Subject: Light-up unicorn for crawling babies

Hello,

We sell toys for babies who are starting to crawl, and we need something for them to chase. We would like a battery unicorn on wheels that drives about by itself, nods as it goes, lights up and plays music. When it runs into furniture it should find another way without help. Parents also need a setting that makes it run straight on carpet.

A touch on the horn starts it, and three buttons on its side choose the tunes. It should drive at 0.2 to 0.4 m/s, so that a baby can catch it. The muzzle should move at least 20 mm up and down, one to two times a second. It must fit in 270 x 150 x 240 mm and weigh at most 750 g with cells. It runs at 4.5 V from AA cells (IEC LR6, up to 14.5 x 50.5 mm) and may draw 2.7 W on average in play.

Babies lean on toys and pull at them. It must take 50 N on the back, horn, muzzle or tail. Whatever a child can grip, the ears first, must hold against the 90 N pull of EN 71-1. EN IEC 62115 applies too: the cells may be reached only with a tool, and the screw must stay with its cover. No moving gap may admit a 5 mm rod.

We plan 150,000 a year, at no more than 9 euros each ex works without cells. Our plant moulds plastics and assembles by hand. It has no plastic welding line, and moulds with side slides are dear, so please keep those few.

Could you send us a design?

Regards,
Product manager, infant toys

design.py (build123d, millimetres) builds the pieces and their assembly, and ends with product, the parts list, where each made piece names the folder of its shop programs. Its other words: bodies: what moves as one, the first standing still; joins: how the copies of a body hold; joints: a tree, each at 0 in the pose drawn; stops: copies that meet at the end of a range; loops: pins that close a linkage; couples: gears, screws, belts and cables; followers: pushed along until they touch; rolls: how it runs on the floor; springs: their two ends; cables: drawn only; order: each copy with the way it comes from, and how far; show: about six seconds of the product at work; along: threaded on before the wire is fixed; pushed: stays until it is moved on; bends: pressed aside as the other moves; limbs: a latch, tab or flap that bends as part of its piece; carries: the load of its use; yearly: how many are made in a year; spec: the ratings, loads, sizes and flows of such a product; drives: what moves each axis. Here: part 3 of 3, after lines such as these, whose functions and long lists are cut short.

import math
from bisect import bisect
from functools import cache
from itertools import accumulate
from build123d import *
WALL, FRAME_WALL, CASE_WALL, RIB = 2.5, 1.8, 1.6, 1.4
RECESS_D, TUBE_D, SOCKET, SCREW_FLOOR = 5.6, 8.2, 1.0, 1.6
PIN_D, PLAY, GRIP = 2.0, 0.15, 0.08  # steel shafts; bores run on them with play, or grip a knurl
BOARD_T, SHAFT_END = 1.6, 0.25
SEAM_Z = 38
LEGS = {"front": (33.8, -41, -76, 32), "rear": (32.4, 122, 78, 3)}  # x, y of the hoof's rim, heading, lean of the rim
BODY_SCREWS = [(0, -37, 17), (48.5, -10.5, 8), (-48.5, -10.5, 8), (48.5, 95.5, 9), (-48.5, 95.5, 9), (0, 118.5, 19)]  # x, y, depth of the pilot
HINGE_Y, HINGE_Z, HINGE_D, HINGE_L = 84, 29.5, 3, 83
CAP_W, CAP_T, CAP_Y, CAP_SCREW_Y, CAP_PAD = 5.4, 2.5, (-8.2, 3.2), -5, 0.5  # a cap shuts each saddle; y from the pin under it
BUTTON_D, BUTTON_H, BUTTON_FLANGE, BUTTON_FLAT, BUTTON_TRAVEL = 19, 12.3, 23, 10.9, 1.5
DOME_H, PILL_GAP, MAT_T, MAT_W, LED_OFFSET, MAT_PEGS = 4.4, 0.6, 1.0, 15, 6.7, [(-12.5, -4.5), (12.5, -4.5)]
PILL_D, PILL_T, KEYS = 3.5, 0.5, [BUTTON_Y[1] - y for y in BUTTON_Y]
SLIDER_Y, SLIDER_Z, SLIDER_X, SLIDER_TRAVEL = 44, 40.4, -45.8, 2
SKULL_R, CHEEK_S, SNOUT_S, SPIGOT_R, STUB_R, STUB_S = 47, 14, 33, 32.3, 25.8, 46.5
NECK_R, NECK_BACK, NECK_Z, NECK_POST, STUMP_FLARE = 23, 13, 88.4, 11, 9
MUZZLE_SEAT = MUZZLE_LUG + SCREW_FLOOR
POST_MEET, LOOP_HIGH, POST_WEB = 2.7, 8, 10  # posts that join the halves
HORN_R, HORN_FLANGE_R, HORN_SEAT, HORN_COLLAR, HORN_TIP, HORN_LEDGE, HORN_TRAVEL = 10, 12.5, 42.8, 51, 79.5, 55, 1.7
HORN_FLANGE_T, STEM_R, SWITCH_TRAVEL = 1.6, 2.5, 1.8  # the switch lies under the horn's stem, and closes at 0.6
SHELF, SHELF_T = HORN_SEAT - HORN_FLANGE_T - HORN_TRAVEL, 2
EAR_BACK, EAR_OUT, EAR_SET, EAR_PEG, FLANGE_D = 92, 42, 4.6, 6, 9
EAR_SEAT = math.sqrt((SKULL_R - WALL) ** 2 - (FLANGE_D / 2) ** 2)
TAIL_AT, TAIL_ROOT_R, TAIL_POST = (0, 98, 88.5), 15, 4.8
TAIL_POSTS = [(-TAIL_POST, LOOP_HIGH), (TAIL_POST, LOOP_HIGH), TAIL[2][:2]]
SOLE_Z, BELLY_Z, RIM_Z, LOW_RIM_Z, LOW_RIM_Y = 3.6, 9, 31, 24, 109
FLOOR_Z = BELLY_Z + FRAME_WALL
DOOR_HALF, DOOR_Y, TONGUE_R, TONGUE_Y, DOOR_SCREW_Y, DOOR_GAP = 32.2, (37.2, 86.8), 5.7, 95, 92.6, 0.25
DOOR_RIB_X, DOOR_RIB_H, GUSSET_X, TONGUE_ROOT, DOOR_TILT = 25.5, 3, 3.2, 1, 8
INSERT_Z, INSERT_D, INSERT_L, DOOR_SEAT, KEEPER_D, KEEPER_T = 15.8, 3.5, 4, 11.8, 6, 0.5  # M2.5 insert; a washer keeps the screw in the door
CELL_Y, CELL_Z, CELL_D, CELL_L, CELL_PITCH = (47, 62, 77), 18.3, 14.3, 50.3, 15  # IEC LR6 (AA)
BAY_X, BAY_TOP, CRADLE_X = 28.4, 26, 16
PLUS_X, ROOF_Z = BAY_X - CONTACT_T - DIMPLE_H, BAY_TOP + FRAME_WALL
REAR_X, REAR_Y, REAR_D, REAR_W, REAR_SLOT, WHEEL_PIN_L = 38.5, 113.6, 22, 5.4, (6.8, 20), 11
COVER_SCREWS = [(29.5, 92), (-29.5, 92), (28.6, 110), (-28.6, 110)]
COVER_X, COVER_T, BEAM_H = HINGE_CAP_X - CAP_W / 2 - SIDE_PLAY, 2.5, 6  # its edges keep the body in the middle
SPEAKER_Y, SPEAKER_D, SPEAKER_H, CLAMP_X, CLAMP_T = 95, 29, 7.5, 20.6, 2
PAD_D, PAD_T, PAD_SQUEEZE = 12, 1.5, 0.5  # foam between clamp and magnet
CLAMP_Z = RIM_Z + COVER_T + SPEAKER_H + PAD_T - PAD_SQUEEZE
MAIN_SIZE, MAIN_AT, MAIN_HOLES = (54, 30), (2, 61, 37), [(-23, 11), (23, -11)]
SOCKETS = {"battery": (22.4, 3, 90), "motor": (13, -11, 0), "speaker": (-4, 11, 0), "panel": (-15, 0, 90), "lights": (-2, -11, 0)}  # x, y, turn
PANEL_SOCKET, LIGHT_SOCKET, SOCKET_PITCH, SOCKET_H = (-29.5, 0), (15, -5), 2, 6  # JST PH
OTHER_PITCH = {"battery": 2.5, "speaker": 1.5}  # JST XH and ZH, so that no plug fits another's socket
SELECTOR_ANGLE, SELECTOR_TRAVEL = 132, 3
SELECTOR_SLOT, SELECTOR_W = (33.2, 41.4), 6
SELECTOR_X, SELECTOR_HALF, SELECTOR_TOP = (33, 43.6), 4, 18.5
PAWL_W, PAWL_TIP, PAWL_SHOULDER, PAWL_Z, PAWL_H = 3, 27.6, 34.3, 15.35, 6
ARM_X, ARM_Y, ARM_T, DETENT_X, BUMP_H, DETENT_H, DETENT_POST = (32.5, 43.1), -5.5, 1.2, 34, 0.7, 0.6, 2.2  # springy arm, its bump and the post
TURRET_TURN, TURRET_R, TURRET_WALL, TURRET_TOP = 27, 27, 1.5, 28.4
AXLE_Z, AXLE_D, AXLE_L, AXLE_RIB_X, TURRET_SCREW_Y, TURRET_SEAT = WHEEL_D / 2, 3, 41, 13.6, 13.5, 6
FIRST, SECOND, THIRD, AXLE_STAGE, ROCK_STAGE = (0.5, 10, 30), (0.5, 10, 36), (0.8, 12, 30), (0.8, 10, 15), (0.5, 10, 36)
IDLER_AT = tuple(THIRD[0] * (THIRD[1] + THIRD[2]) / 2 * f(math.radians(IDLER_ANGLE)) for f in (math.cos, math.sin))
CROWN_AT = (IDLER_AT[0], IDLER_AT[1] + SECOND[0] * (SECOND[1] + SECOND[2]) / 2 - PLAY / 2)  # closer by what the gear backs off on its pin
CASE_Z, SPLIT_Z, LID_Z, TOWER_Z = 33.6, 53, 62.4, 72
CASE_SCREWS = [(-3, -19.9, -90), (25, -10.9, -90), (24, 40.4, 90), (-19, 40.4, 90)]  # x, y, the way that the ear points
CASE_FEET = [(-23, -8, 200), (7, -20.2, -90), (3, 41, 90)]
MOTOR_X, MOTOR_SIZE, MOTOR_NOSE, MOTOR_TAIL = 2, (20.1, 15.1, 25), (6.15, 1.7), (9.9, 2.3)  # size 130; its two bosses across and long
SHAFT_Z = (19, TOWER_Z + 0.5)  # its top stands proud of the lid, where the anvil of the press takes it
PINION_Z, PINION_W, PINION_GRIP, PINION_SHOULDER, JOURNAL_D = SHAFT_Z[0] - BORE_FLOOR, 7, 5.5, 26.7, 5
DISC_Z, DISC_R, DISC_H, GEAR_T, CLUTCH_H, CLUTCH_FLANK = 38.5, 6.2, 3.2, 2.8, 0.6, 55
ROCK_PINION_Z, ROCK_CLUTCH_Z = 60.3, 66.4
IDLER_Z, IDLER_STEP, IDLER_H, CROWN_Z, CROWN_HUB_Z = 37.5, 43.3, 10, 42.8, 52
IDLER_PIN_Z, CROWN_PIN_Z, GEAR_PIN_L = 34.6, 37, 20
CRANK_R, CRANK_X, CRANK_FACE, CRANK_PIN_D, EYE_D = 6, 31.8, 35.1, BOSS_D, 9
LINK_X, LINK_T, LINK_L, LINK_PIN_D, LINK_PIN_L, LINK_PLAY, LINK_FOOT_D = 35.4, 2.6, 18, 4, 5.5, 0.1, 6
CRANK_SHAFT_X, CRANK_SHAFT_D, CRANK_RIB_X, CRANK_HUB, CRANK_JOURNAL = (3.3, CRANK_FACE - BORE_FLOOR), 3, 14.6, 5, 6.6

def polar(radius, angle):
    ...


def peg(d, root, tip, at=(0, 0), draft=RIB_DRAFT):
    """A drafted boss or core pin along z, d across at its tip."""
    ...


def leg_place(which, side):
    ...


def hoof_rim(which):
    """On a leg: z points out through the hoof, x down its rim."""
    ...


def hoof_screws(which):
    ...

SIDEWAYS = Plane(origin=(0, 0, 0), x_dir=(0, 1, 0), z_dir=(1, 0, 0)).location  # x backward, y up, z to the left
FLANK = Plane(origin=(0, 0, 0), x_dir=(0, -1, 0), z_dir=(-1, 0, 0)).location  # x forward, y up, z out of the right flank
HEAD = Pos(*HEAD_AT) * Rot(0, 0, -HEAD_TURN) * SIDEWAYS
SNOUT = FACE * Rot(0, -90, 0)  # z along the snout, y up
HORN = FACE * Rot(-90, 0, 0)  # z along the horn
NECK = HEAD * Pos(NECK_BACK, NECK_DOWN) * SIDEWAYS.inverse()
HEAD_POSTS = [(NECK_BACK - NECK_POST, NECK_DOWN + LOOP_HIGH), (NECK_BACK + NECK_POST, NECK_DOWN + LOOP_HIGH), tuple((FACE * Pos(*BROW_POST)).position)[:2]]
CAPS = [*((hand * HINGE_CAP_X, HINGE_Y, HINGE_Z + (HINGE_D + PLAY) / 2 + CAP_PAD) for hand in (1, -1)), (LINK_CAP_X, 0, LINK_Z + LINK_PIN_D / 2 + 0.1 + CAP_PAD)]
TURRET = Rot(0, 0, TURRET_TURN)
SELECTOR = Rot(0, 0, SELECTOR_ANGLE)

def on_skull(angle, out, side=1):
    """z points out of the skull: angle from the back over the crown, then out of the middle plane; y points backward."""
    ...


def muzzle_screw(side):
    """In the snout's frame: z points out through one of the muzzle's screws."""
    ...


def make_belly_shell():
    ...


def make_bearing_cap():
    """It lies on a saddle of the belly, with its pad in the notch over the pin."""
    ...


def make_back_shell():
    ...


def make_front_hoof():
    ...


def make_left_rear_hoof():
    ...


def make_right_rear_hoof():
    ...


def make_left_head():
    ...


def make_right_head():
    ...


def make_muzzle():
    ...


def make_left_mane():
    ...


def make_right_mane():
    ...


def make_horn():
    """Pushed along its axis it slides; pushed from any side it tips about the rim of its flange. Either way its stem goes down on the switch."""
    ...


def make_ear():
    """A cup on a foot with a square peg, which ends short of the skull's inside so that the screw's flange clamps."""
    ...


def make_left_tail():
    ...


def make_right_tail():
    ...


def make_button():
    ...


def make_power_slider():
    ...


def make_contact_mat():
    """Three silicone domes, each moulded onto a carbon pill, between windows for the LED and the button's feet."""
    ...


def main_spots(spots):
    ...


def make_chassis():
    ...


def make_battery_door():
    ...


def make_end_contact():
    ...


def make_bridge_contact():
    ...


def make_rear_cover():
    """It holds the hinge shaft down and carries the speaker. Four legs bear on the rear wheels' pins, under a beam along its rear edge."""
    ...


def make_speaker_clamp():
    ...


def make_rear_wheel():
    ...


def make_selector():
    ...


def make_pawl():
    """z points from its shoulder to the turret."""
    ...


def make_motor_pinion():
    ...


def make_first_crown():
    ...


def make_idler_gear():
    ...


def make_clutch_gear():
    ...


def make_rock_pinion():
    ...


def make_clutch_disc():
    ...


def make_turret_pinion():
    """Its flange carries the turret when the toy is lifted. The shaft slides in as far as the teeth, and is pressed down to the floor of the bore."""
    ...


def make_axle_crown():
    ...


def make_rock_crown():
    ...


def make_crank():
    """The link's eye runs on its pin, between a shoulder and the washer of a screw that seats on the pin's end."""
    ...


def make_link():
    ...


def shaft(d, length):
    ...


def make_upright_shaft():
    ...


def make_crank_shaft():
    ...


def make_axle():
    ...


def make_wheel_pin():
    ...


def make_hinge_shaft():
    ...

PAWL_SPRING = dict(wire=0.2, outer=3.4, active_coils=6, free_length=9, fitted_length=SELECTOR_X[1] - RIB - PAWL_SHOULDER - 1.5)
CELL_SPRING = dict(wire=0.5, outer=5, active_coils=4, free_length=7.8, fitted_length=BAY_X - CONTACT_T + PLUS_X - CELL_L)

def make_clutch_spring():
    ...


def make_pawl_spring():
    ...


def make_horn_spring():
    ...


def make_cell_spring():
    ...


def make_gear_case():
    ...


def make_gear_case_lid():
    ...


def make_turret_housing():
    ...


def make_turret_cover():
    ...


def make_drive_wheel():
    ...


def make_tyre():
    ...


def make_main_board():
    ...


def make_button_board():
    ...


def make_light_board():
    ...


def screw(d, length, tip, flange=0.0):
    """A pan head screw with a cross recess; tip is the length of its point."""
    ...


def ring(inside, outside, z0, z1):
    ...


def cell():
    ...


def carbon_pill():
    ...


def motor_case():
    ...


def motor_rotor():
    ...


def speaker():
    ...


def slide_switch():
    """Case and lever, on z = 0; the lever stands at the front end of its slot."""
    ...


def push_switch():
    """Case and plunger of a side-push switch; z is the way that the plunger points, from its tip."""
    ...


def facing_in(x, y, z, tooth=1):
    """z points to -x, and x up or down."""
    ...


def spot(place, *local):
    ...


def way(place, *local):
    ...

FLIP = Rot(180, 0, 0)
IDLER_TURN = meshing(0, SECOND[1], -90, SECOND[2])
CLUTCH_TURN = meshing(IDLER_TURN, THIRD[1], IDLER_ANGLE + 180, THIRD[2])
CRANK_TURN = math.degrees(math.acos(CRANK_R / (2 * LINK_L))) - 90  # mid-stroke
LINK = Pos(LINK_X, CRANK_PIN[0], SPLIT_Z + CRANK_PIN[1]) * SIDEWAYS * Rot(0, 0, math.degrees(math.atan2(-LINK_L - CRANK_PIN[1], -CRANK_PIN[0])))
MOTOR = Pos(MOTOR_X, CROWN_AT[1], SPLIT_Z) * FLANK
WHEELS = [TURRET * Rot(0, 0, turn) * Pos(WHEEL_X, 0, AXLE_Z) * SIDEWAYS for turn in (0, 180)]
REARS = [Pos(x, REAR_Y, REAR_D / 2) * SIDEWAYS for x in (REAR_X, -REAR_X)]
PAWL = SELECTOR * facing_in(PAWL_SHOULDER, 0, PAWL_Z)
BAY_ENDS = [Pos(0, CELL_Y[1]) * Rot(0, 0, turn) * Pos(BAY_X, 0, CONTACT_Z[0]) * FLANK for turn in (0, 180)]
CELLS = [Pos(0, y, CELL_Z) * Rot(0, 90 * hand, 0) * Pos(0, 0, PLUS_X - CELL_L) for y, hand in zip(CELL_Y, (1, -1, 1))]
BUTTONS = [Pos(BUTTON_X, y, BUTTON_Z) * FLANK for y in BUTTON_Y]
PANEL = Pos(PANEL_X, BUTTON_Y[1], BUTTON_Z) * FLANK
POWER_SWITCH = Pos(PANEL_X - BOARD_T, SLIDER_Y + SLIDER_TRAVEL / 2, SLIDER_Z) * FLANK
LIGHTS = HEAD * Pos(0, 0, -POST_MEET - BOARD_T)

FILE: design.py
HORN_SWITCH = HEAD * Pos(0, 0, 3 - POST_MEET) * HORN * Pos(0, 0, SHELF)
MUZZLE_AT = HEAD * SNOUT * Pos(0, 0, SNOUT_S)
EARS = [HEAD * on_skull(EAR_BACK, EAR_OUT, side) for side in (1, -1)]
TAIL_PLACE = Pos(*TAIL_AT) * SIDEWAYS
HOOVES = [leg_place(which, hand) * hoof_rim(which) for which in LEGS for hand in (1, -1)]
POST_SEAT = POST_MEET + SOCKET + SCREW_FLOOR
SCREWS = {  # every 2.6 x 8 thread-forming screw but the ears', by what it holds
    "body": [Pos(x, y, SEAM_Z - SOCKET - SCREW_FLOOR) * FLIP for x, y, _ in BODY_SCREWS],
    "hooves": [place * Pos(*at, -WALL) * FLIP for place, which in zip(HOOVES, ("front", "front", "rear", "rear")) for at in hoof_screws(which)],
    "head": [HEAD * Pos(*at, POST_SEAT) for at in HEAD_POSTS],
    "tail": [TAIL_PLACE * Pos(*at, POST_SEAT) for at in TAIL_POSTS],
    "cover": [Pos(*at, RIM_Z + COVER_T) for at in COVER_SCREWS],
    "speaker": [Pos(x, SPEAKER_Y, CLAMP_Z + CLAMP_T) for x in (CLAMP_X, -CLAMP_X)],
    "board": [Pos(*at, MAIN_AT[2] + BOARD_T) for at in main_spots(MAIN_HOLES)],
    "lid": [Pos(x, y, SPLIT_Z + SOCKET + SCREW_FLOOR) for x, y, _ in CASE_SCREWS],
    "case": [Pos(x, y, SPLIT_Z) for x, y, _ in CASE_FEET],
    "turret": [TURRET * Pos(0, y, TURRET_SEAT) * FLIP for y in (TURRET_SCREW_Y, -TURRET_SCREW_Y)],
    "caps": [Pos(x, y + CAP_SCREW_Y, z + CAP_T) for x, y, z in CAPS],
}

if __name__ == "__main__":
    front_hoof, ear, button, disc = make_front_hoof(), make_ear(), make_button(), make_clutch_disc()
    wheel, tyre, rear_wheel = make_drive_wheel(), make_tyre(), make_rear_wheel()
    end_contact, bridge_contact, cell_spring, aa_cell = make_end_contact(), make_bridge_contact(), make_cell_spring(), cell()
    wheel_pin, gear_pin, cap, pill = make_wheel_pin(), shaft(PIN_D, GEAR_PIN_L), make_bearing_cap(), carbon_pill()
    plastic_screw, muzzle_fixing, ear_screw = screw(2.6, 8, 2.08), screw(2.2, 6.5, 1.76), screw(2.6, 8, 2.08, FLANGE_D)
    (switch_case, switch_lever), (horn_case, horn_plunger) = slide_switch(), push_switch()
    assembly = Compound(children=[
        Location() * make_chassis(),  # Chassis-1
        Location() * make_battery_door(),  # Battery door-1
        Pos(0, DOOR_SCREW_Y, DOOR_SEAT) * FLIP * screw(2.5, 8, 0.3),  # Door screw-1
        Pos(0, DOOR_SCREW_Y, INSERT_Z - SCREW_FLOOR) * ring(2.5, KEEPER_D, -KEEPER_T, 0),  # Retaining washer-1
        Pos(0, DOOR_SCREW_Y, INSERT_Z + INSERT_L) * ring(2.5, INSERT_D, -INSERT_L, 0),  # Door insert-1
        *[place * Pos(-CELL_PITCH, 0) * end_contact for place in BAY_ENDS],  # End contact
        *[place * Pos(CELL_PITCH / 2, 0) * bridge_contact for place in BAY_ENDS],  # Bridge contact
        *[place * Pos(0, 0, -CELL_SPRING["fitted_length"]) * cell_spring for place in CELLS],  # Cell spring
        *[place * aa_cell for place in CELLS],  # Cell
        *[place * rear_wheel for place in REARS],  # Rear wheel
        *[place * Pos(0, 0, -WHEEL_PIN_L / 2) * wheel_pin for place in REARS],  # Wheel pin
        SELECTOR * make_selector(),  # Selector-1
        PAWL * make_pawl(),  # Pawl-1
        PAWL * Pos(0, 0, -1.5) * FLIP * make_pawl_spring(),  # Pawl spring-1
        Location() * make_rear_cover(),  # Rear cover-1
        Pos(0, SPEAKER_Y, RIM_Z + COVER_T) * speaker(),  # Speaker-1
        Pos(0, SPEAKER_Y, RIM_Z + COVER_T + SPEAKER_H) * peg(PAD_D, 0, PAD_T, draft=0),  # Speaker pad-1
        Pos(0, SPEAKER_Y, CLAMP_Z) * make_speaker_clamp(),  # Speaker clamp-1
        Pos(*MAIN_AT) * make_main_board(),  # Main board-1
        Pos(-HINGE_L / 2, HINGE_Y, HINGE_Z) * SIDEWAYS * make_hinge_shaft(),  # Hinge shaft-1
        Location() * make_gear_case(),  # Gear case-1
        Location() * make_gear_case_lid(),  # Gear case lid-1
        MOTOR * motor_case(),  # Motor-1
        MOTOR * motor_rotor(),  # Motor rotor-1
        facing_in(MOTOR_X - 3.3, CROWN_AT[1], SPLIT_Z, -1) * make_motor_pinion(),  # Motor pinion-1
        Pos(*CROWN_AT, CROWN_Z) * make_first_crown(),  # First crown-1
        Pos(*IDLER_AT, IDLER_Z) * Rot(0, 0, IDLER_TURN) * make_idler_gear(),  # Idler gear-1
        *[Pos(*at, z) * gear_pin for at, z in ((CROWN_AT, CROWN_PIN_Z), (IDLER_AT, IDLER_PIN_Z))],  # Gear pin
        Pos(0, 0, SHAFT_Z[0]) * make_upright_shaft(),  # Upright shaft-1
        Pos(0, 0, DISC_Z) * Rot(0, 0, CLUTCH_TURN) * disc,  # Clutch disc-1
        Pos(0, 0, DISC_Z) * Rot(0, 0, CLUTCH_TURN) * make_clutch_gear(),  # Clutch gear-1
        Pos(0, 0, DISC_Z + GEAR_T) * make_clutch_spring(),  # Clutch spring-1
        Pos(0, 0, ROCK_PINION_Z) * make_rock_pinion(),  # Rock pinion-1
        Pos(0, 0, ROCK_CLUTCH_Z) * FLIP * disc,  # Clutch disc-2
        facing_in(0, 0, SPLIT_Z) * make_rock_crown(),  # Rock crown-1
        Pos(CRANK_SHAFT_X[0], 0, SPLIT_Z) * SIDEWAYS * make_crank_shaft(),  # Crank shaft-1
        Pos(CRANK_X, 0, SPLIT_Z) * SIDEWAYS * Rot(0, 0, CRANK_TURN) * make_crank(),  # Crank-1
        LINK * make_link(),  # Link-1
        LINK * Pos(0, 0, LINK_T + LINK_PLAY) * screw(2.6, 6, 2.08, FLANGE_D),  # Link screw-1
        TURRET * make_turret_housing(),  # Turret housing-1
        TURRET * make_turret_cover(),  # Turret cover-1
        TURRET * Pos(0, 0, PINION_Z) * make_turret_pinion(),  # Turret pinion-1
        TURRET * facing_in(0, 0, AXLE_Z) * make_axle_crown(),  # Axle crown-1
        TURRET * Pos(-AXLE_L / 2, 0, AXLE_Z) * SIDEWAYS * make_axle(),  # Axle-1
        *[place * wheel for place in WHEELS],  # Drive wheel
        *[place * tyre for place in WHEELS],  # Tyre
        Location() * make_belly_shell(),  # Belly shell-1
        *[Pos(*at) * cap for at in CAPS],  # Bearing cap
        Location() * make_back_shell(),  # Back shell-1
        *[place * front_hoof for place in HOOVES[:2]],  # Front hoof
        HOOVES[2] * make_left_rear_hoof(),  # Left rear hoof-1
        HOOVES[3] * make_right_rear_hoof(),  # Right rear hoof-1
        HEAD * make_left_head(),  # Left head-1
        HEAD * make_right_head(),  # Right head-1
        MUZZLE_AT * make_muzzle(),  # Muzzle-1
        HEAD * make_left_mane(),  # Left mane-1
        HEAD * make_right_mane(),  # Right mane-1
        HEAD * HORN * make_horn(),  # Horn-1
        HEAD * HORN * Pos(0, 0, SHELF) * make_horn_spring(),  # Horn spring-1
        *[place * ear for place in EARS],  # Ear
        LIGHTS * make_light_board(),  # Light board-1
        HORN_SWITCH * horn_case,  # Horn switch-1
        HORN_SWITCH * horn_plunger,  # Horn switch plunger-1
        TAIL_PLACE * make_left_tail(),  # Left tail-1
        TAIL_PLACE * make_right_tail(),  # Right tail-1
        BUTTONS[0] * button,  # Blue button-1
        BUTTONS[1] * button,  # Yellow button-1
        BUTTONS[2] * button,  # Red button-1
        PANEL * make_button_board(),  # Button board-1
        PANEL * Pos(0, 0, BOARD_T) * make_contact_mat(),  # Contact mat-1
        *[PANEL * Pos(x, 0, BOARD_T + PILL_GAP) * pill for x in KEYS],  # Carbon pill
        POWER_SWITCH * switch_case,  # Power switch-1
        POWER_SWITCH * switch_lever,  # Power switch lever-1
        Pos(SLIDER_X, SLIDER_Y, SLIDER_Z) * FLANK * make_power_slider(),  # Power slider-1
        *[place * plastic_screw for places in SCREWS.values() for place in places],  # Screw
        *[MUZZLE_AT * muzzle_screw(side) * Pos(0, 0, MUZZLE_SEAT) * muzzle_fixing for side in (1, -1)],  # Muzzle screw

        *[place * Pos(0, 0, EAR_SEAT) * FLIP * ear_screw for place in EARS],  # Ear screw
    ])


# ================================================================ product
def made(material, finish, *names, **more):
    return {name: {"folder": name.lower().replace(" ", "_"), "material": material, "finish": finish, **more} for name in names}


def screws(what):
    first = sum(len(places) for places in list(SCREWS.values())[:list(SCREWS).index(what)])
    return [f"Screw-{first + k + 1}" for k in range(len(SCREWS[what]))]


def put(copy, direction=None, travel=40, **more):
    return {"put": copy if isinstance(copy, list) else [copy], **({"from": list(direction), "travel": travel} if direction else {}), **more}


def screw_in(what, travel=30):
    return [put(copy, way(place, 0, 0, 1), travel) for copy, place in zip(screws(what), SCREWS[what])]


def group(name, *steps):
    return {"group": name, "steps": list(steps)}


def joint(name, kind, on, at, axis, **more):
    return {"name": name, "type": kind, "on": on, "moves": name, "at": list(at), "axis": list(axis), **more}


def ratio(stage):
    return stage[2] / stage[1]


UP, DOWN, LEFT, RIGHT, NOSEWARD, TAILWARD = (0, 0, 1), (0, 0, -1), (1, 0, 0), (-1, 0, 0), (0, -1, 0), (0, 1, 0)
AXLE_WAY, AXLE_BACK, HEAD_LEFT, HEAD_RIGHT = way(TURRET, *LEFT), way(TURRET, *RIGHT), way(HEAD, *UP), way(HEAD, *DOWN)
COLOURS = {"Blue": "#5cc4ec", "Yellow": "#f7dc5a", "Red": "#dc2840"}
WHITE, PINK, PALE_PINK, NATURAL = "#f4f4f4 plastic", "#f968bb plastic", "#f4a0c8 plastic", "#f1ecdc plastic"
ROCK = math.degrees(math.asin(CRANK_R / HINGE_Y))
MOTOR_RPM, MOTOR_TORQUE, MESH_EFFICIENCY = 8000, 0.0008, 0.92  # N m, at 4.5 V
UPRIGHT_RATIO = ratio(FIRST) * ratio(SECOND) * ratio(THIRD)
# The spring gives 5.2 N on top of the ridges, 6 mm out; with friction 0.2 (0.12 to 0.28) the main clutch slips at 32 (27 to 38) mN m.
# Running and nodding take 10, swinging the turret 16, and the motor stalls at 50 on fresh cells and 40 at 3.6 V.
CLUTCH_SLIP = 0.032  # N m
SPRING_PLATES = {1: "End contact-2", 2: "Bridge contact-1", 3: "Bridge contact-2"}
RUN = 2 * 360 * ratio(ROCK_STAGE)  # two nods


def plug(name, pin=0.0):
    """Where a lead leaves a socket of the main board; pin counts from the socket's middle."""
    x, y, turn = SOCKETS[name]
    return ["chassis", spot(Pos(*MAIN_AT) * Pos(x, y) * Rot(0, 0, turn), pin * OTHER_PITCH.get(name, SOCKET_PITCH), 0, BOARD_T + SOCKET_H), DOWN]


def pins(count):
    return [k - (count - 1) / 2 for k in range(count)]


def lead(colour, *through):
    return {"d": 1, "finish": f"{colour} rubber", "through": [list(point) for point in through]}


TAB_X, TAB_Z, MOTOR_REAR, LOOM_Z = BAY_X + 2, ROOF_Z + 0.7, MOTOR_X + MOTOR_SIZE[2], 56
CABLES = [  # the leads end in JST plugs, whose housings aren't drawn
    lead("red", ("chassis", (TAB_X, CELL_Y[2], TAB_Z), UP), ("chassis", (TAB_X, CELL_Y[2], 46), UP),
         ("chassis", (26, 70, LOOM_Z), NOSEWARD), plug("battery", -0.5)),
    lead("black", ("chassis", (-TAB_X, CELL_Y[0], TAB_Z), UP), ("chassis", (-26.4, CELL_Y[0], 39), UP), ("chassis", (-14, 47.5, 49.5), LEFT),
         ("chassis", (14, 58, 52), (0.85, 0.53, 0)), plug("battery", 0.5)),
    *(lead(colour, ("chassis", (MOTOR_REAR, CROWN_AT[1] + 8 * hand, SPLIT_Z), LEFT), ("chassis", (CRANK_X, CROWN_AT[1] + 8 * hand, SPLIT_Z), LEFT),
           ("chassis", (38 - hand, CROWN_AT[1] + 8 * hand + 7, SPLIT_Z), TAILWARD), ("chassis", (26, 50 - hand, LOOM_Z - hand), RIGHT), plug("motor", hand / 2))
      for colour, hand in (("red", 1), ("blue", -1))),
    *(lead("yellow", ("chassis", (3 * hand - 2, SPEAKER_Y - 11, RIM_Z + COVER_T + 3), UP), ("chassis", (2 * hand - 2, SPEAKER_Y - 11.5, 46), UP),
           ("chassis", (hand - 2, 78, 52), NOSEWARD), plug("speaker", hand / 2)) for hand in (1, -1)),
    *(lead("grey", ("rock", spot(PANEL, PANEL_SOCKET[0] + pin * SOCKET_PITCH, PANEL_SOCKET[1], -SOCKET_H), LEFT),
           ("rock", (6, 63 - 1.2 * pin, 75), LEFT), ("chassis", (16, 63 - 1.2 * pin, 67), DOWN), ("chassis", (6, 62 - 1.2 * pin, 59), RIGHT), plug("panel", -pin))
      for pin in pins(10)),  # a loop, so that the back shell can be lifted off before it is unplugged
    *(lead("white", ("rock", spot(LIGHTS, LIGHT_SOCKET[0] + pin * SOCKET_PITCH, LIGHT_SOCKET[1], BOARD_T + SOCKET_H), HEAD_LEFT),
           ("rock", spot(HEAD, NECK_BACK + 1.6 * pin, -16, 13), way(HEAD, 0, -1, 0)), ("rock", spot(NECK, 1.1 * pin, 0, 8), DOWN),
           ("rock", spot(NECK, 1.1 * pin, 0, -2.5), DOWN),
           ("rock", spot(NECK, 1.1 * pin, 12, -8.5), TAILWARD), ("rock", (18 + 1.1 * pin, 50, 78), TAILWARD), ("rock", (18 + 1.1 * pin, 82, 78), TAILWARD),
           ("chassis", (18 + 1.1 * pin, 94, 68), DOWN), ("chassis", (22 + 1.1 * pin, 80, 62), NOSEWARD), ("chassis", (22 + 1.1 * pin, 54, 64), NOSEWARD),
           ("chassis", (10, 44 - 1.1 * pin, 64), RIGHT), plug("lights", pin))
      for pin in pins(6)),  # a loop over the speaker, so that it is plugged in with the back shell held clear
]
product = {
    "name": "Rocking light-up unicorn",
    "yearly": 150000,
    "pieces": {
        **made("ABS", WHITE, "Chassis", "Battery door", "Rear cover", "Speaker clamp", "Turret cover", "Belly shell", "Back shell", "Left head", "Right head",
               "Ear", "Bearing cap"),
        **made("ABS", PINK, "Front hoof", "Left rear hoof", "Right rear hoof"),
        **made("ABS", PALE_PINK, "Muzzle", "Power slider"),
        **made("ABS", "#c9a2ea plastic", "Left tail", "Right tail"),
        **made("ABS", "#c9a2ea translucent plastic", "Left mane", "Right mane"),
        **made("ABS", "#f5cf52 plastic", "Horn"),
        **{f"{name} button": {"folder": "button", "material": "ABS", "finish": f"{colour} translucent plastic"} for name, colour in COLOURS.items()},
        **made("acetal (POM)", WHITE, "Turret housing", "Drive wheel", "Rear wheel"),
        **made("acetal (POM)", PALE_PINK, "Selector"),
        **made("acetal (POM)", NATURAL, "Motor pinion", "First crown", "Idler gear", "Clutch gear", "Clutch disc", "Rock pinion", "Rock crown", "Turret pinion",
               "Axle crown", "Crank", "Link", "Pawl", "Gear case", "Gear case lid"),
        **made("TPE", "#9c3a2e rubber", "Tyre"),
        **made("silicone", "#e4e4e4 rubber", "Contact mat"),
        **made("cold-heading steel C10C", "nickel", "Upright shaft", "Crank shaft", "Axle", "Hinge shaft", "Wheel pin"),
        **made("stainless steel 304", "stainless steel", "Clutch spring", "Pawl spring", "Horn spring"),
        **made("spring steel", "nickel", "Cell spring"),
        **made("brass C260", "nickel", "End contact", "Bridge contact", set=True),
        **made("FR4", "green", "Main board", "Button board", "Light board"),
        "Motor": {"bought": "brushed DC motor, size 130, knurled shaft, 4.5 V 0.4 A, 8000 rpm", "finish": "zinc steel", "material": "steel", "grams": 11},
        "Motor rotor": {"bought": "brushed DC motor, size 130, knurled shaft, 4.5 V 0.4 A, 8000 rpm", "finish": "copper", "material": "steel", "grams": 7},
        "Speaker": {"bought": "loudspeaker 29 mm, 8 ohm 0.5 W", "finish": "black plastic", "material": "steel", "grams": 8},
        "Power switch": {"bought": "slide switch SS-12D07, 50 V 0.5 A", "finish": "nickel", "material": "steel", "grams": 0.4},
        "Power switch lever": {"bought": "slide switch SS-12D07, 50 V 0.5 A", "finish": "black plastic", "material": "PA6", "grams": 0.1},
        "Horn switch": {"bought": "detector switch, side push, 1.8 mm travel, 12 V 50 mA", "finish": "black plastic", "material": "PA6", "grams": 0.3},
        "Horn switch plunger": {"bought": "detector switch, side push, 1.8 mm travel, 12 V 50 mA", "finish": "black plastic", "material": "PA6", "grams": 0.05},
        "Carbon pill": {"bought": "conductive carbon pill for keypads 3.5 x 0.5, under 100 ohm", "finish": "black rubber", "material": "silicone", "grams": 0.01},
        "Retaining washer": {"bought": "nylon retaining washer for M2.5, 6 x 0.5", "finish": NATURAL, "material": "PA6", "grams": 0.02},
        "Speaker pad": {"bought": "self-adhesive foam pad 12 x 1.5", "finish": "black rubber", "material": "foam", "grams": 0.02},
        **{name: {"bought": f"washer-head screw for plastics 2.6 x {length}", "finish": "nickel", "material": "steel", "grams": grams,
                  "threads": [{"male": True, "d": 2.6, "pitch": -1.17, "from": [0, 0, 0], "to": [0, 0, -length]}]}
           for name, length, grams in (("Ear screw", 8, 0.7), ("Link screw", 6, 0.6))},
        "Screw": {"bought": "TAPPING 2.6x8"},
        "Muzzle screw": {"bought": "TAPPING 2.2x6.5"},
        "Door screw": {"bought": "ISO7045 M2.5x8"},
        "Door insert": {"bought": "INSERT M2.5x4"},
        "Gear pin": {"bought": "ISO2338 2x20"},
        "Cell": {"bought": "CELL AA", "grams": 23},
    },
    "bodies": {
        "chassis": ["Chassis-1"],
        "turret": ["Turret housing-1", "Turret cover-1", *screws("turret")],
        "drive wheels": ["Axle-1", "Axle crown-1", "Drive wheel-1", "Tyre-1"],
        "free wheel": ["Drive wheel-2", "Tyre-2"],
        "upright shaft": ["Upright shaft-1", "Turret pinion-1", "Clutch disc-1", "Clutch disc-2", "Clutch gear-1", "Clutch spring-1", "Rock pinion-1"],
        "idler": ["Idler gear-1"],
        "first crown": ["First crown-1"],
        "rotor": ["Motor rotor-1", "Motor pinion-1"],
        "crank": ["Crank-1", "Crank shaft-1", "Rock crown-1", "Link screw-1"],
        "link": ["Link-1"],
        "left rear wheel": ["Rear wheel-1", "Wheel pin-1"],
        "right rear wheel": ["Rear wheel-2", "Wheel pin-2"],
        "selector": ["Selector-1", "Pawl spring-1"],
        "pawl": ["Pawl-1"],
        "rock": ["Belly shell-1", "Back shell-1", "Front hoof-1", "Front hoof-2", "Left rear hoof-1", "Right rear hoof-1", "Left head-1", "Right head-1",
                 "Muzzle-1", "Left mane-1", "Right mane-1", "Ear-1", "Ear-2", "Light board-1", "Horn switch-1", "Horn spring-1", "Left tail-1", "Right tail-1",
                 "Button board-1", "Contact mat-1", "Power switch-1", "Muzzle screw-1", "Muzzle screw-2", "Ear screw-1", "Ear screw-2",
                 *(f"{name}-{k}" for name in ("Bearing cap", "Carbon pill") for k in (1, 2, 3)),
                 *screws("body"), *screws("hooves"), *screws("head"), *screws("tail"), *screws("caps")],
        "horn": ["Horn-1"],
        "horn switch": ["Horn switch plunger-1"],
        **{f"{name.lower()} button": [f"{name} button-1"] for name in COLOURS},
        "power": ["Power slider-1", "Power switch lever-1"],
    },
    "joins": [
        *([part, "Upright shaft-1", "press"] for part in ("Turret pinion-1", "Clutch disc-1", "Clutch disc-2")),
        *([part, "Axle-1", "press"] for part in ("Axle crown-1", "Drive wheel-1")),
        *([part, "Crank shaft-1", "press"] for part in ("Rock crown-1", "Crank-1")),
        ["Motor pinion-1", "Motor rotor-1", "press"], ["Contact mat-1", "Button board-1", "press"], ["Speaker pad-1", "Speaker-1", "glue"],
        *(["Contact mat-1", f"Carbon pill-{k}", "overmould"] for k in (1, 2, 3)),
        ["Door insert-1", "Chassis-1", "press"],  # it is melted in, and the plastic fills its knurl
        *([f"Cell spring-{k}", plate, "solder"] for k, plate in SPRING_PLATES.items()),
        *([f"Wheel pin-{k}", f"Rear wheel-{k}", "press"] for k in (1, 2)),
        *([f"Tyre-{k}", f"Drive wheel-{k}", "press"] for k in (1, 2)),  # each is stretched into its groove
        ["Power switch-1", "Button board-1", "solder"], ["Horn switch-1", "Light board-1", "solder"],
    ],
    "joints": [
        joint("turret", "hinge", "chassis", (0, 0, TURRET_TOP + 2), UP),
        joint("drive wheels", "hinge", "turret", (0, 0, AXLE_Z), AXLE_WAY),
        joint("free wheel", "hinge", "turret", spot(WHEELS[1], 0, 0, 0), AXLE_WAY),
        joint("upright shaft", "hinge", "chassis", (0, 0, SPLIT_Z), UP),
        joint("idler", "hinge", "chassis", (*IDLER_AT, IDLER_STEP), UP),
        joint("first crown", "hinge", "chassis", (*CROWN_AT, CROWN_Z + 4), UP),
        joint("rotor", "hinge", "chassis", spot(MOTOR, 0, 0, 0), LEFT),
        joint("crank", "hinge", "chassis", (CRANK_X - 2, 0, SPLIT_Z), LEFT),
        joint("link", "hinge", "crank", spot(LINK, 0, 0, LINK_T / 2), LEFT),
        joint("rock", "hinge", "chassis", (0, HINGE_Y, HINGE_Z), LEFT, range=[-ROCK - 0.1, ROCK + 0.1]),
        joint("left rear wheel", "hinge", "chassis", spot(REARS[0], 0, 0, 0), LEFT),
        joint("right rear wheel", "hinge", "chassis", spot(REARS[1], 0, 0, 0), LEFT),
        joint("selector", "slide", "chassis", spot(SELECTOR, SELECTOR_SLOT[1] - 3, 0, FLOOR_Z), way(SELECTOR, *RIGHT), range=[0, SELECTOR_TRAVEL],
              holds_by=["Selector-1", "Chassis-1"]),
        joint("pawl", "slide", "selector", spot(PAWL, 0, 0, 0), way(PAWL, *DOWN), range=[0, SELECTOR_TRAVEL]),
        joint("horn", "slide", "rock", spot(HEAD * HORN, 0, 0, SKULL_R), way(HEAD * HORN, *DOWN), range=[0, HORN_TRAVEL]),
        joint("horn switch", "slide", "rock", spot(HORN_SWITCH, 0, 0, -2), way(HORN_SWITCH, *DOWN), range=[0, SWITCH_TRAVEL]),
        *(joint(f"{name.lower()} button", "slide", "rock", spot(place, 0, 0, 5), LEFT, range=[0, BUTTON_TRAVEL]) for name, place in zip(COLOURS, BUTTONS)),
        joint("power", "slide", "rock", (SLIDER_X, SLIDER_Y, SLIDER_Z), TAILWARD, range=[0, SLIDER_TRAVEL], holds_by=["Power switch lever-1", "Power switch-1"]),
    ],
    "couples": [
        {"follows": "idler", "drive": "upright shaft", "ratio": -ratio(THIRD), "between": ["Idler gear-1", "Clutch gear-1"]},
        {"follows": "first crown", "drive": "idler", "ratio": -ratio(SECOND), "between": ["First crown-1", "Idler gear-1"]},
        {"follows": "rotor", "drive": "first crown", "ratio": ratio(FIRST), "between": ["Motor pinion-1", "First crown-1"]},
        {"follows": "crank", "drive": "upright shaft", "ratio": -1 / ratio(ROCK_STAGE), "between": ["Rock crown-1", "Rock pinion-1"]},
    ],
    "stops": [{"joint": f"{name.lower()} button", "at": BUTTON_TRAVEL, "between": [f"{name} button-1", "Button board-1"]} for name in COLOURS],
    "loops": [{"between": ["link", "rock"], "at": spot(LINK, LINK_L, 0, LINK_T + 1.6), "axis": list(LEFT)}],
    "limbs": [{"name": "detent", "of": "Selector-1", "box": [[ARM_X[0] - 1, ARM_Y - 2, FLOOR_Z - 1], [ARM_X[1] - 1.6, ARM_Y + 0.9, SELECTOR_TOP + 1]],
               "at": spot(SELECTOR, ARM_X[1] - 1.6, ARM_Y, PAWL_Z), "axis": list(DOWN), "range": [0, 5.5]}],
    "followers": [
        {"joint": "drive wheels", "between": ["Axle crown-1", "Turret pinion-1"], "pushed": True},
        {"joint": "pawl", "between": ["Pawl-1", "Turret housing-1"], "toward": -1},
        {"joint": "horn switch", "between": ["Horn switch plunger-1", "Horn-1"], "toward": -1},
        {"joint": "detent", "between": ["detent", "Chassis-1"], "toward": -1},
    ],
    "bends": [["Contact mat-1", f"{name} button-1"] for name in COLOURS],
    "springs": [
        {"copy": "Pawl spring-1", "from": ["pawl", spot(PAWL, 0, 0, -1.5)], "to": ["selector", spot(PAWL, 0, 0, -1.5 - PAWL_SPRING["fitted_length"])]},
        {"copy": "Horn spring-1", "from": ["rock", spot(HEAD * HORN, 0, 0, SHELF)], "to": ["horn", spot(HEAD * HORN, 0, 0, HORN_LEDGE)]},
    ],
    "drives": [{"joint": "upright shaft", "by": ["Motor-1", "Motor rotor-1"], "rated": round(MOTOR_TORQUE * UPRIGHT_RATIO * MESH_EFFICIENCY ** 3, 3),
                "peak": CLUTCH_SLIP, "speed": round(6 * MOTOR_RPM / UPRIGHT_RATIO)}],
    "rolls": {"along": NOSEWARD, "driven_by": "drive wheels",
              "wheels": [["left rear wheel", "Rear wheel-1"], ["right rear wheel", "Rear wheel-2"], ["drive wheels", "Tyre-1"], ["free wheel", "Tyre-2"]]},
    # Supply: three AA cells, 4.5 V, from the end contacts to J1: 0.8 A at most in a run, 1.7 A for a moment as the motor starts.
    # It passes a 1.1 A resettable fuse, Q3 against reversed cells, and MOSFET Q4, whose gate the power switch pulls low; that stops everything.
    # VSW, 4.5 V 0.8 A: the motor (0.4 A; MOSFET Q1 with diode D2, on J2) and the speaker (0.3 A; transistor Q2, R5 and diode D3, on J3).
    # U1 reads the motor's current on shunt R6, and stops it after a second over 0.65 A (the clutch slips at 0.75); its own 0.5 A fuse F2 backs that up.
    # VDD, 4.2 V 70 mA, behind diode D1: the voice controller U1 and eight LEDs, which it switches.
    # J4, 10 leads to the button board: power switch, three keys, three LEDs. J5, 6 leads to the light board: horn switch, five LEDs.
    "cables": CABLES,
    "order": [
        put("Chassis-1"),
        put("Door insert-1", UP), put("End contact-1", DOWN),
        *(step for k, plate in SPRING_PLATES.items()
          for step in (group(f"contact {k}", put(plate), put(f"Cell spring-{k}", way(CELLS[k - 1], *UP))), put(f"@contact {k}", DOWN))),
        group("floor selector", put("Selector-1"), put("Pawl-1", UP), put("Pawl spring-1", UP)),
        put("@floor selector", UP),
        *(step for k in (1, 2) for step in (group(f"rear wheel {k}", put(f"Rear wheel-{k}"), put(f"Wheel pin-{k}", LEFT)), put(f"@rear wheel {k}", UP))),
        group("belly", put("Belly shell-1"),
              *(put(copy, way(place, *UP)) for copy, place in zip(("Front hoof-1", "Front hoof-2", "Left rear hoof-1", "Right rear hoof-1"), HOOVES)),
              *screw_in("hooves", 12)),
        put("@belly", UP, 80),
        put("Hinge shaft-1", UP), put("Rear cover-1", UP, 60), *screw_in("cover"),
        put(["Bearing cap-1", "Bearing cap-2"], UP), *screw_in("caps")[:2],
        put("Speaker-1", UP), put("Speaker pad-1", UP), put("Speaker clamp-1", UP), *screw_in("speaker"),
        put("Main board-1", UP), *screw_in("board"),
        group("gearbox", put("Gear case-1"), put(["Gear pin-1", "Gear pin-2"], UP),
              group("upright", put("Upright shaft-1"), put("Clutch disc-1", DOWN)), put("@upright", UP, 60),
              put("Clutch gear-1", UP), put("Idler gear-1", UP), put("First crown-1", UP), put("Clutch spring-1", UP),
              group("crank", put("Crank shaft-1"), put("Rock crown-1", RIGHT), put("Crank-1", LEFT)), put("@crank", UP),
              put("Rock pinion-1", UP), put("Clutch disc-2", UP),
              group("motor", put(["Motor-1", "Motor rotor-1"]), put("Motor pinion-1", RIGHT)), put("@motor", UP),
              put("Gear case lid-1", UP), *screw_in("lid"), put("Link-1", LEFT), put("Link screw-1", LEFT)),
        put("@gearbox", UP, 70), *screw_in("case"), put("Bearing cap-3", UP), screw_in("caps")[2],
        put("Turret housing-1", DOWN), put("Turret pinion-1", DOWN),
        group("axle", put("Axle-1"), put("Axle crown-1", AXLE_BACK),
              *(step for k, side in ((1, AXLE_WAY), (2, AXLE_BACK))
                for step in (group(f"wheel {k}", put(f"Drive wheel-{k}"), put(f"Tyre-{k}", side, 10)), put(f"@wheel {k}", side)))),
        put("@axle", DOWN), put("Turret cover-1", DOWN), *screw_in("turret"),
        group("back", put("Back shell-1"),
              put([f"{name} button-1" for name in COLOURS], path=[[14, 0, 0], [0, 0, -40]]),
              group("panel", put("Button board-1"), put(["Power switch-1", "Power switch lever-1"], RIGHT),
                    group("keys", put("Contact mat-1"), put([f"Carbon pill-{k}" for k in (1, 2, 3)], LEFT)), put("@keys", RIGHT), put("Power slider-1", RIGHT)),
              put("@panel", DOWN, 50),
              put("Right tail-1", RIGHT), put("Left tail-1", LEFT), *screw_in("tail"),
              group("right head", put("Right head-1"), put("Ear-2", way(EARS[1], *UP)), put("Ear screw-2", way(EARS[1], *DOWN)),
                    group("lights", put("Light board-1"), put(["Horn switch-1", "Horn switch plunger-1"], HEAD_LEFT)), put("@lights", HEAD_LEFT),
                    put("Right mane-1", HEAD_LEFT), put("Left mane-1", HEAD_LEFT),
                    group("horn", put("Horn-1"), put("Horn spring-1", way(HEAD * HORN, *DOWN))), put("@horn", HEAD_LEFT)),
              put("@right head", HEAD_RIGHT, 60),
              group("left head", put("Left head-1"), put("Ear-1", way(EARS[0], *UP)), put("Ear screw-1", way(EARS[0], *DOWN))),
              put("@left head", HEAD_LEFT, 60), *screw_in("head"),
              put("Muzzle-1", way(MUZZLE_AT, *UP)),
              *(put(f"Muzzle screw-{k}", way(MUZZLE_AT * muzzle_screw(side), *UP), 12) for k, side in ((1, 1), (2, -1)))),
        put("@back", UP, 80), *screw_in("body"),
        put(["Cell-1", "Cell-2", "Cell-3"], DOWN),
        group("door", put("Battery door-1"), put("Retaining washer-1", UP)),
        put("@door", path=[[0, *polar(4.6, -DOOR_TILT)], [0, 0, -30]], turn={"at": [0, DOOR_Y[0], FLOOR_Z], "axis": list(RIGHT), "angle": DOOR_TILT}),
        put("Door screw-1", DOWN),
    ],
    "show": [
        {"move": {"horn": HORN_TRAVEL}, "seconds": 0.3}, {"move": {"horn": 0}, "seconds": 0.3}, {"light": True, "seconds": 0.4},
        {"move": {"blue button": BUTTON_TRAVEL}, "seconds": 0.2}, {"move": {"blue button": 0}, "seconds": 0.2},  # another tune
        {"move": {"turret": -TURRET_TURN, "upright shaft": -TURRET_TURN}, "seconds": 0.3},
        {"move": {"selector": SELECTOR_TRAVEL}, "seconds": 0.2},  # carpet: the turret is locked, and it runs straight
        {"move": {"upright shaft": -TURRET_TURN - RUN}, "seconds": 3, "steady": True},
        {"move": {"selector": 0}, "seconds": 0.2},  # hard floor: the turret seeks a new heading
        {"move": {"turret": -TURRET_TURN - 360, "upright shaft": -TURRET_TURN - RUN - 360}, "seconds": 1.5},
    ],
    "carries": [{"on": ["Back shell-1"], "newtons": 50}],  # a child leans on it
    "spec": {"size": [240, 130, 211], "grams": 650, "volts": 4.5, "watts": 2.7,
             "loads": [{"on": "Horn-1", "newtons": 50, "way": way(HEAD * HORN, *DOWN)},  # a hand comes down on it
                       {"on": "Left tail-1", "newtons": 50, "way": list(RIGHT)}, {"on": "Muzzle-1", "newtons": 50, "way": list(DOWN)},
                       {"on": "Ear-1", "newtons": 90, "way": way(EARS[0], *UP)}]},  # EN 71-1 pull, in which the head is held, not the wheels
}
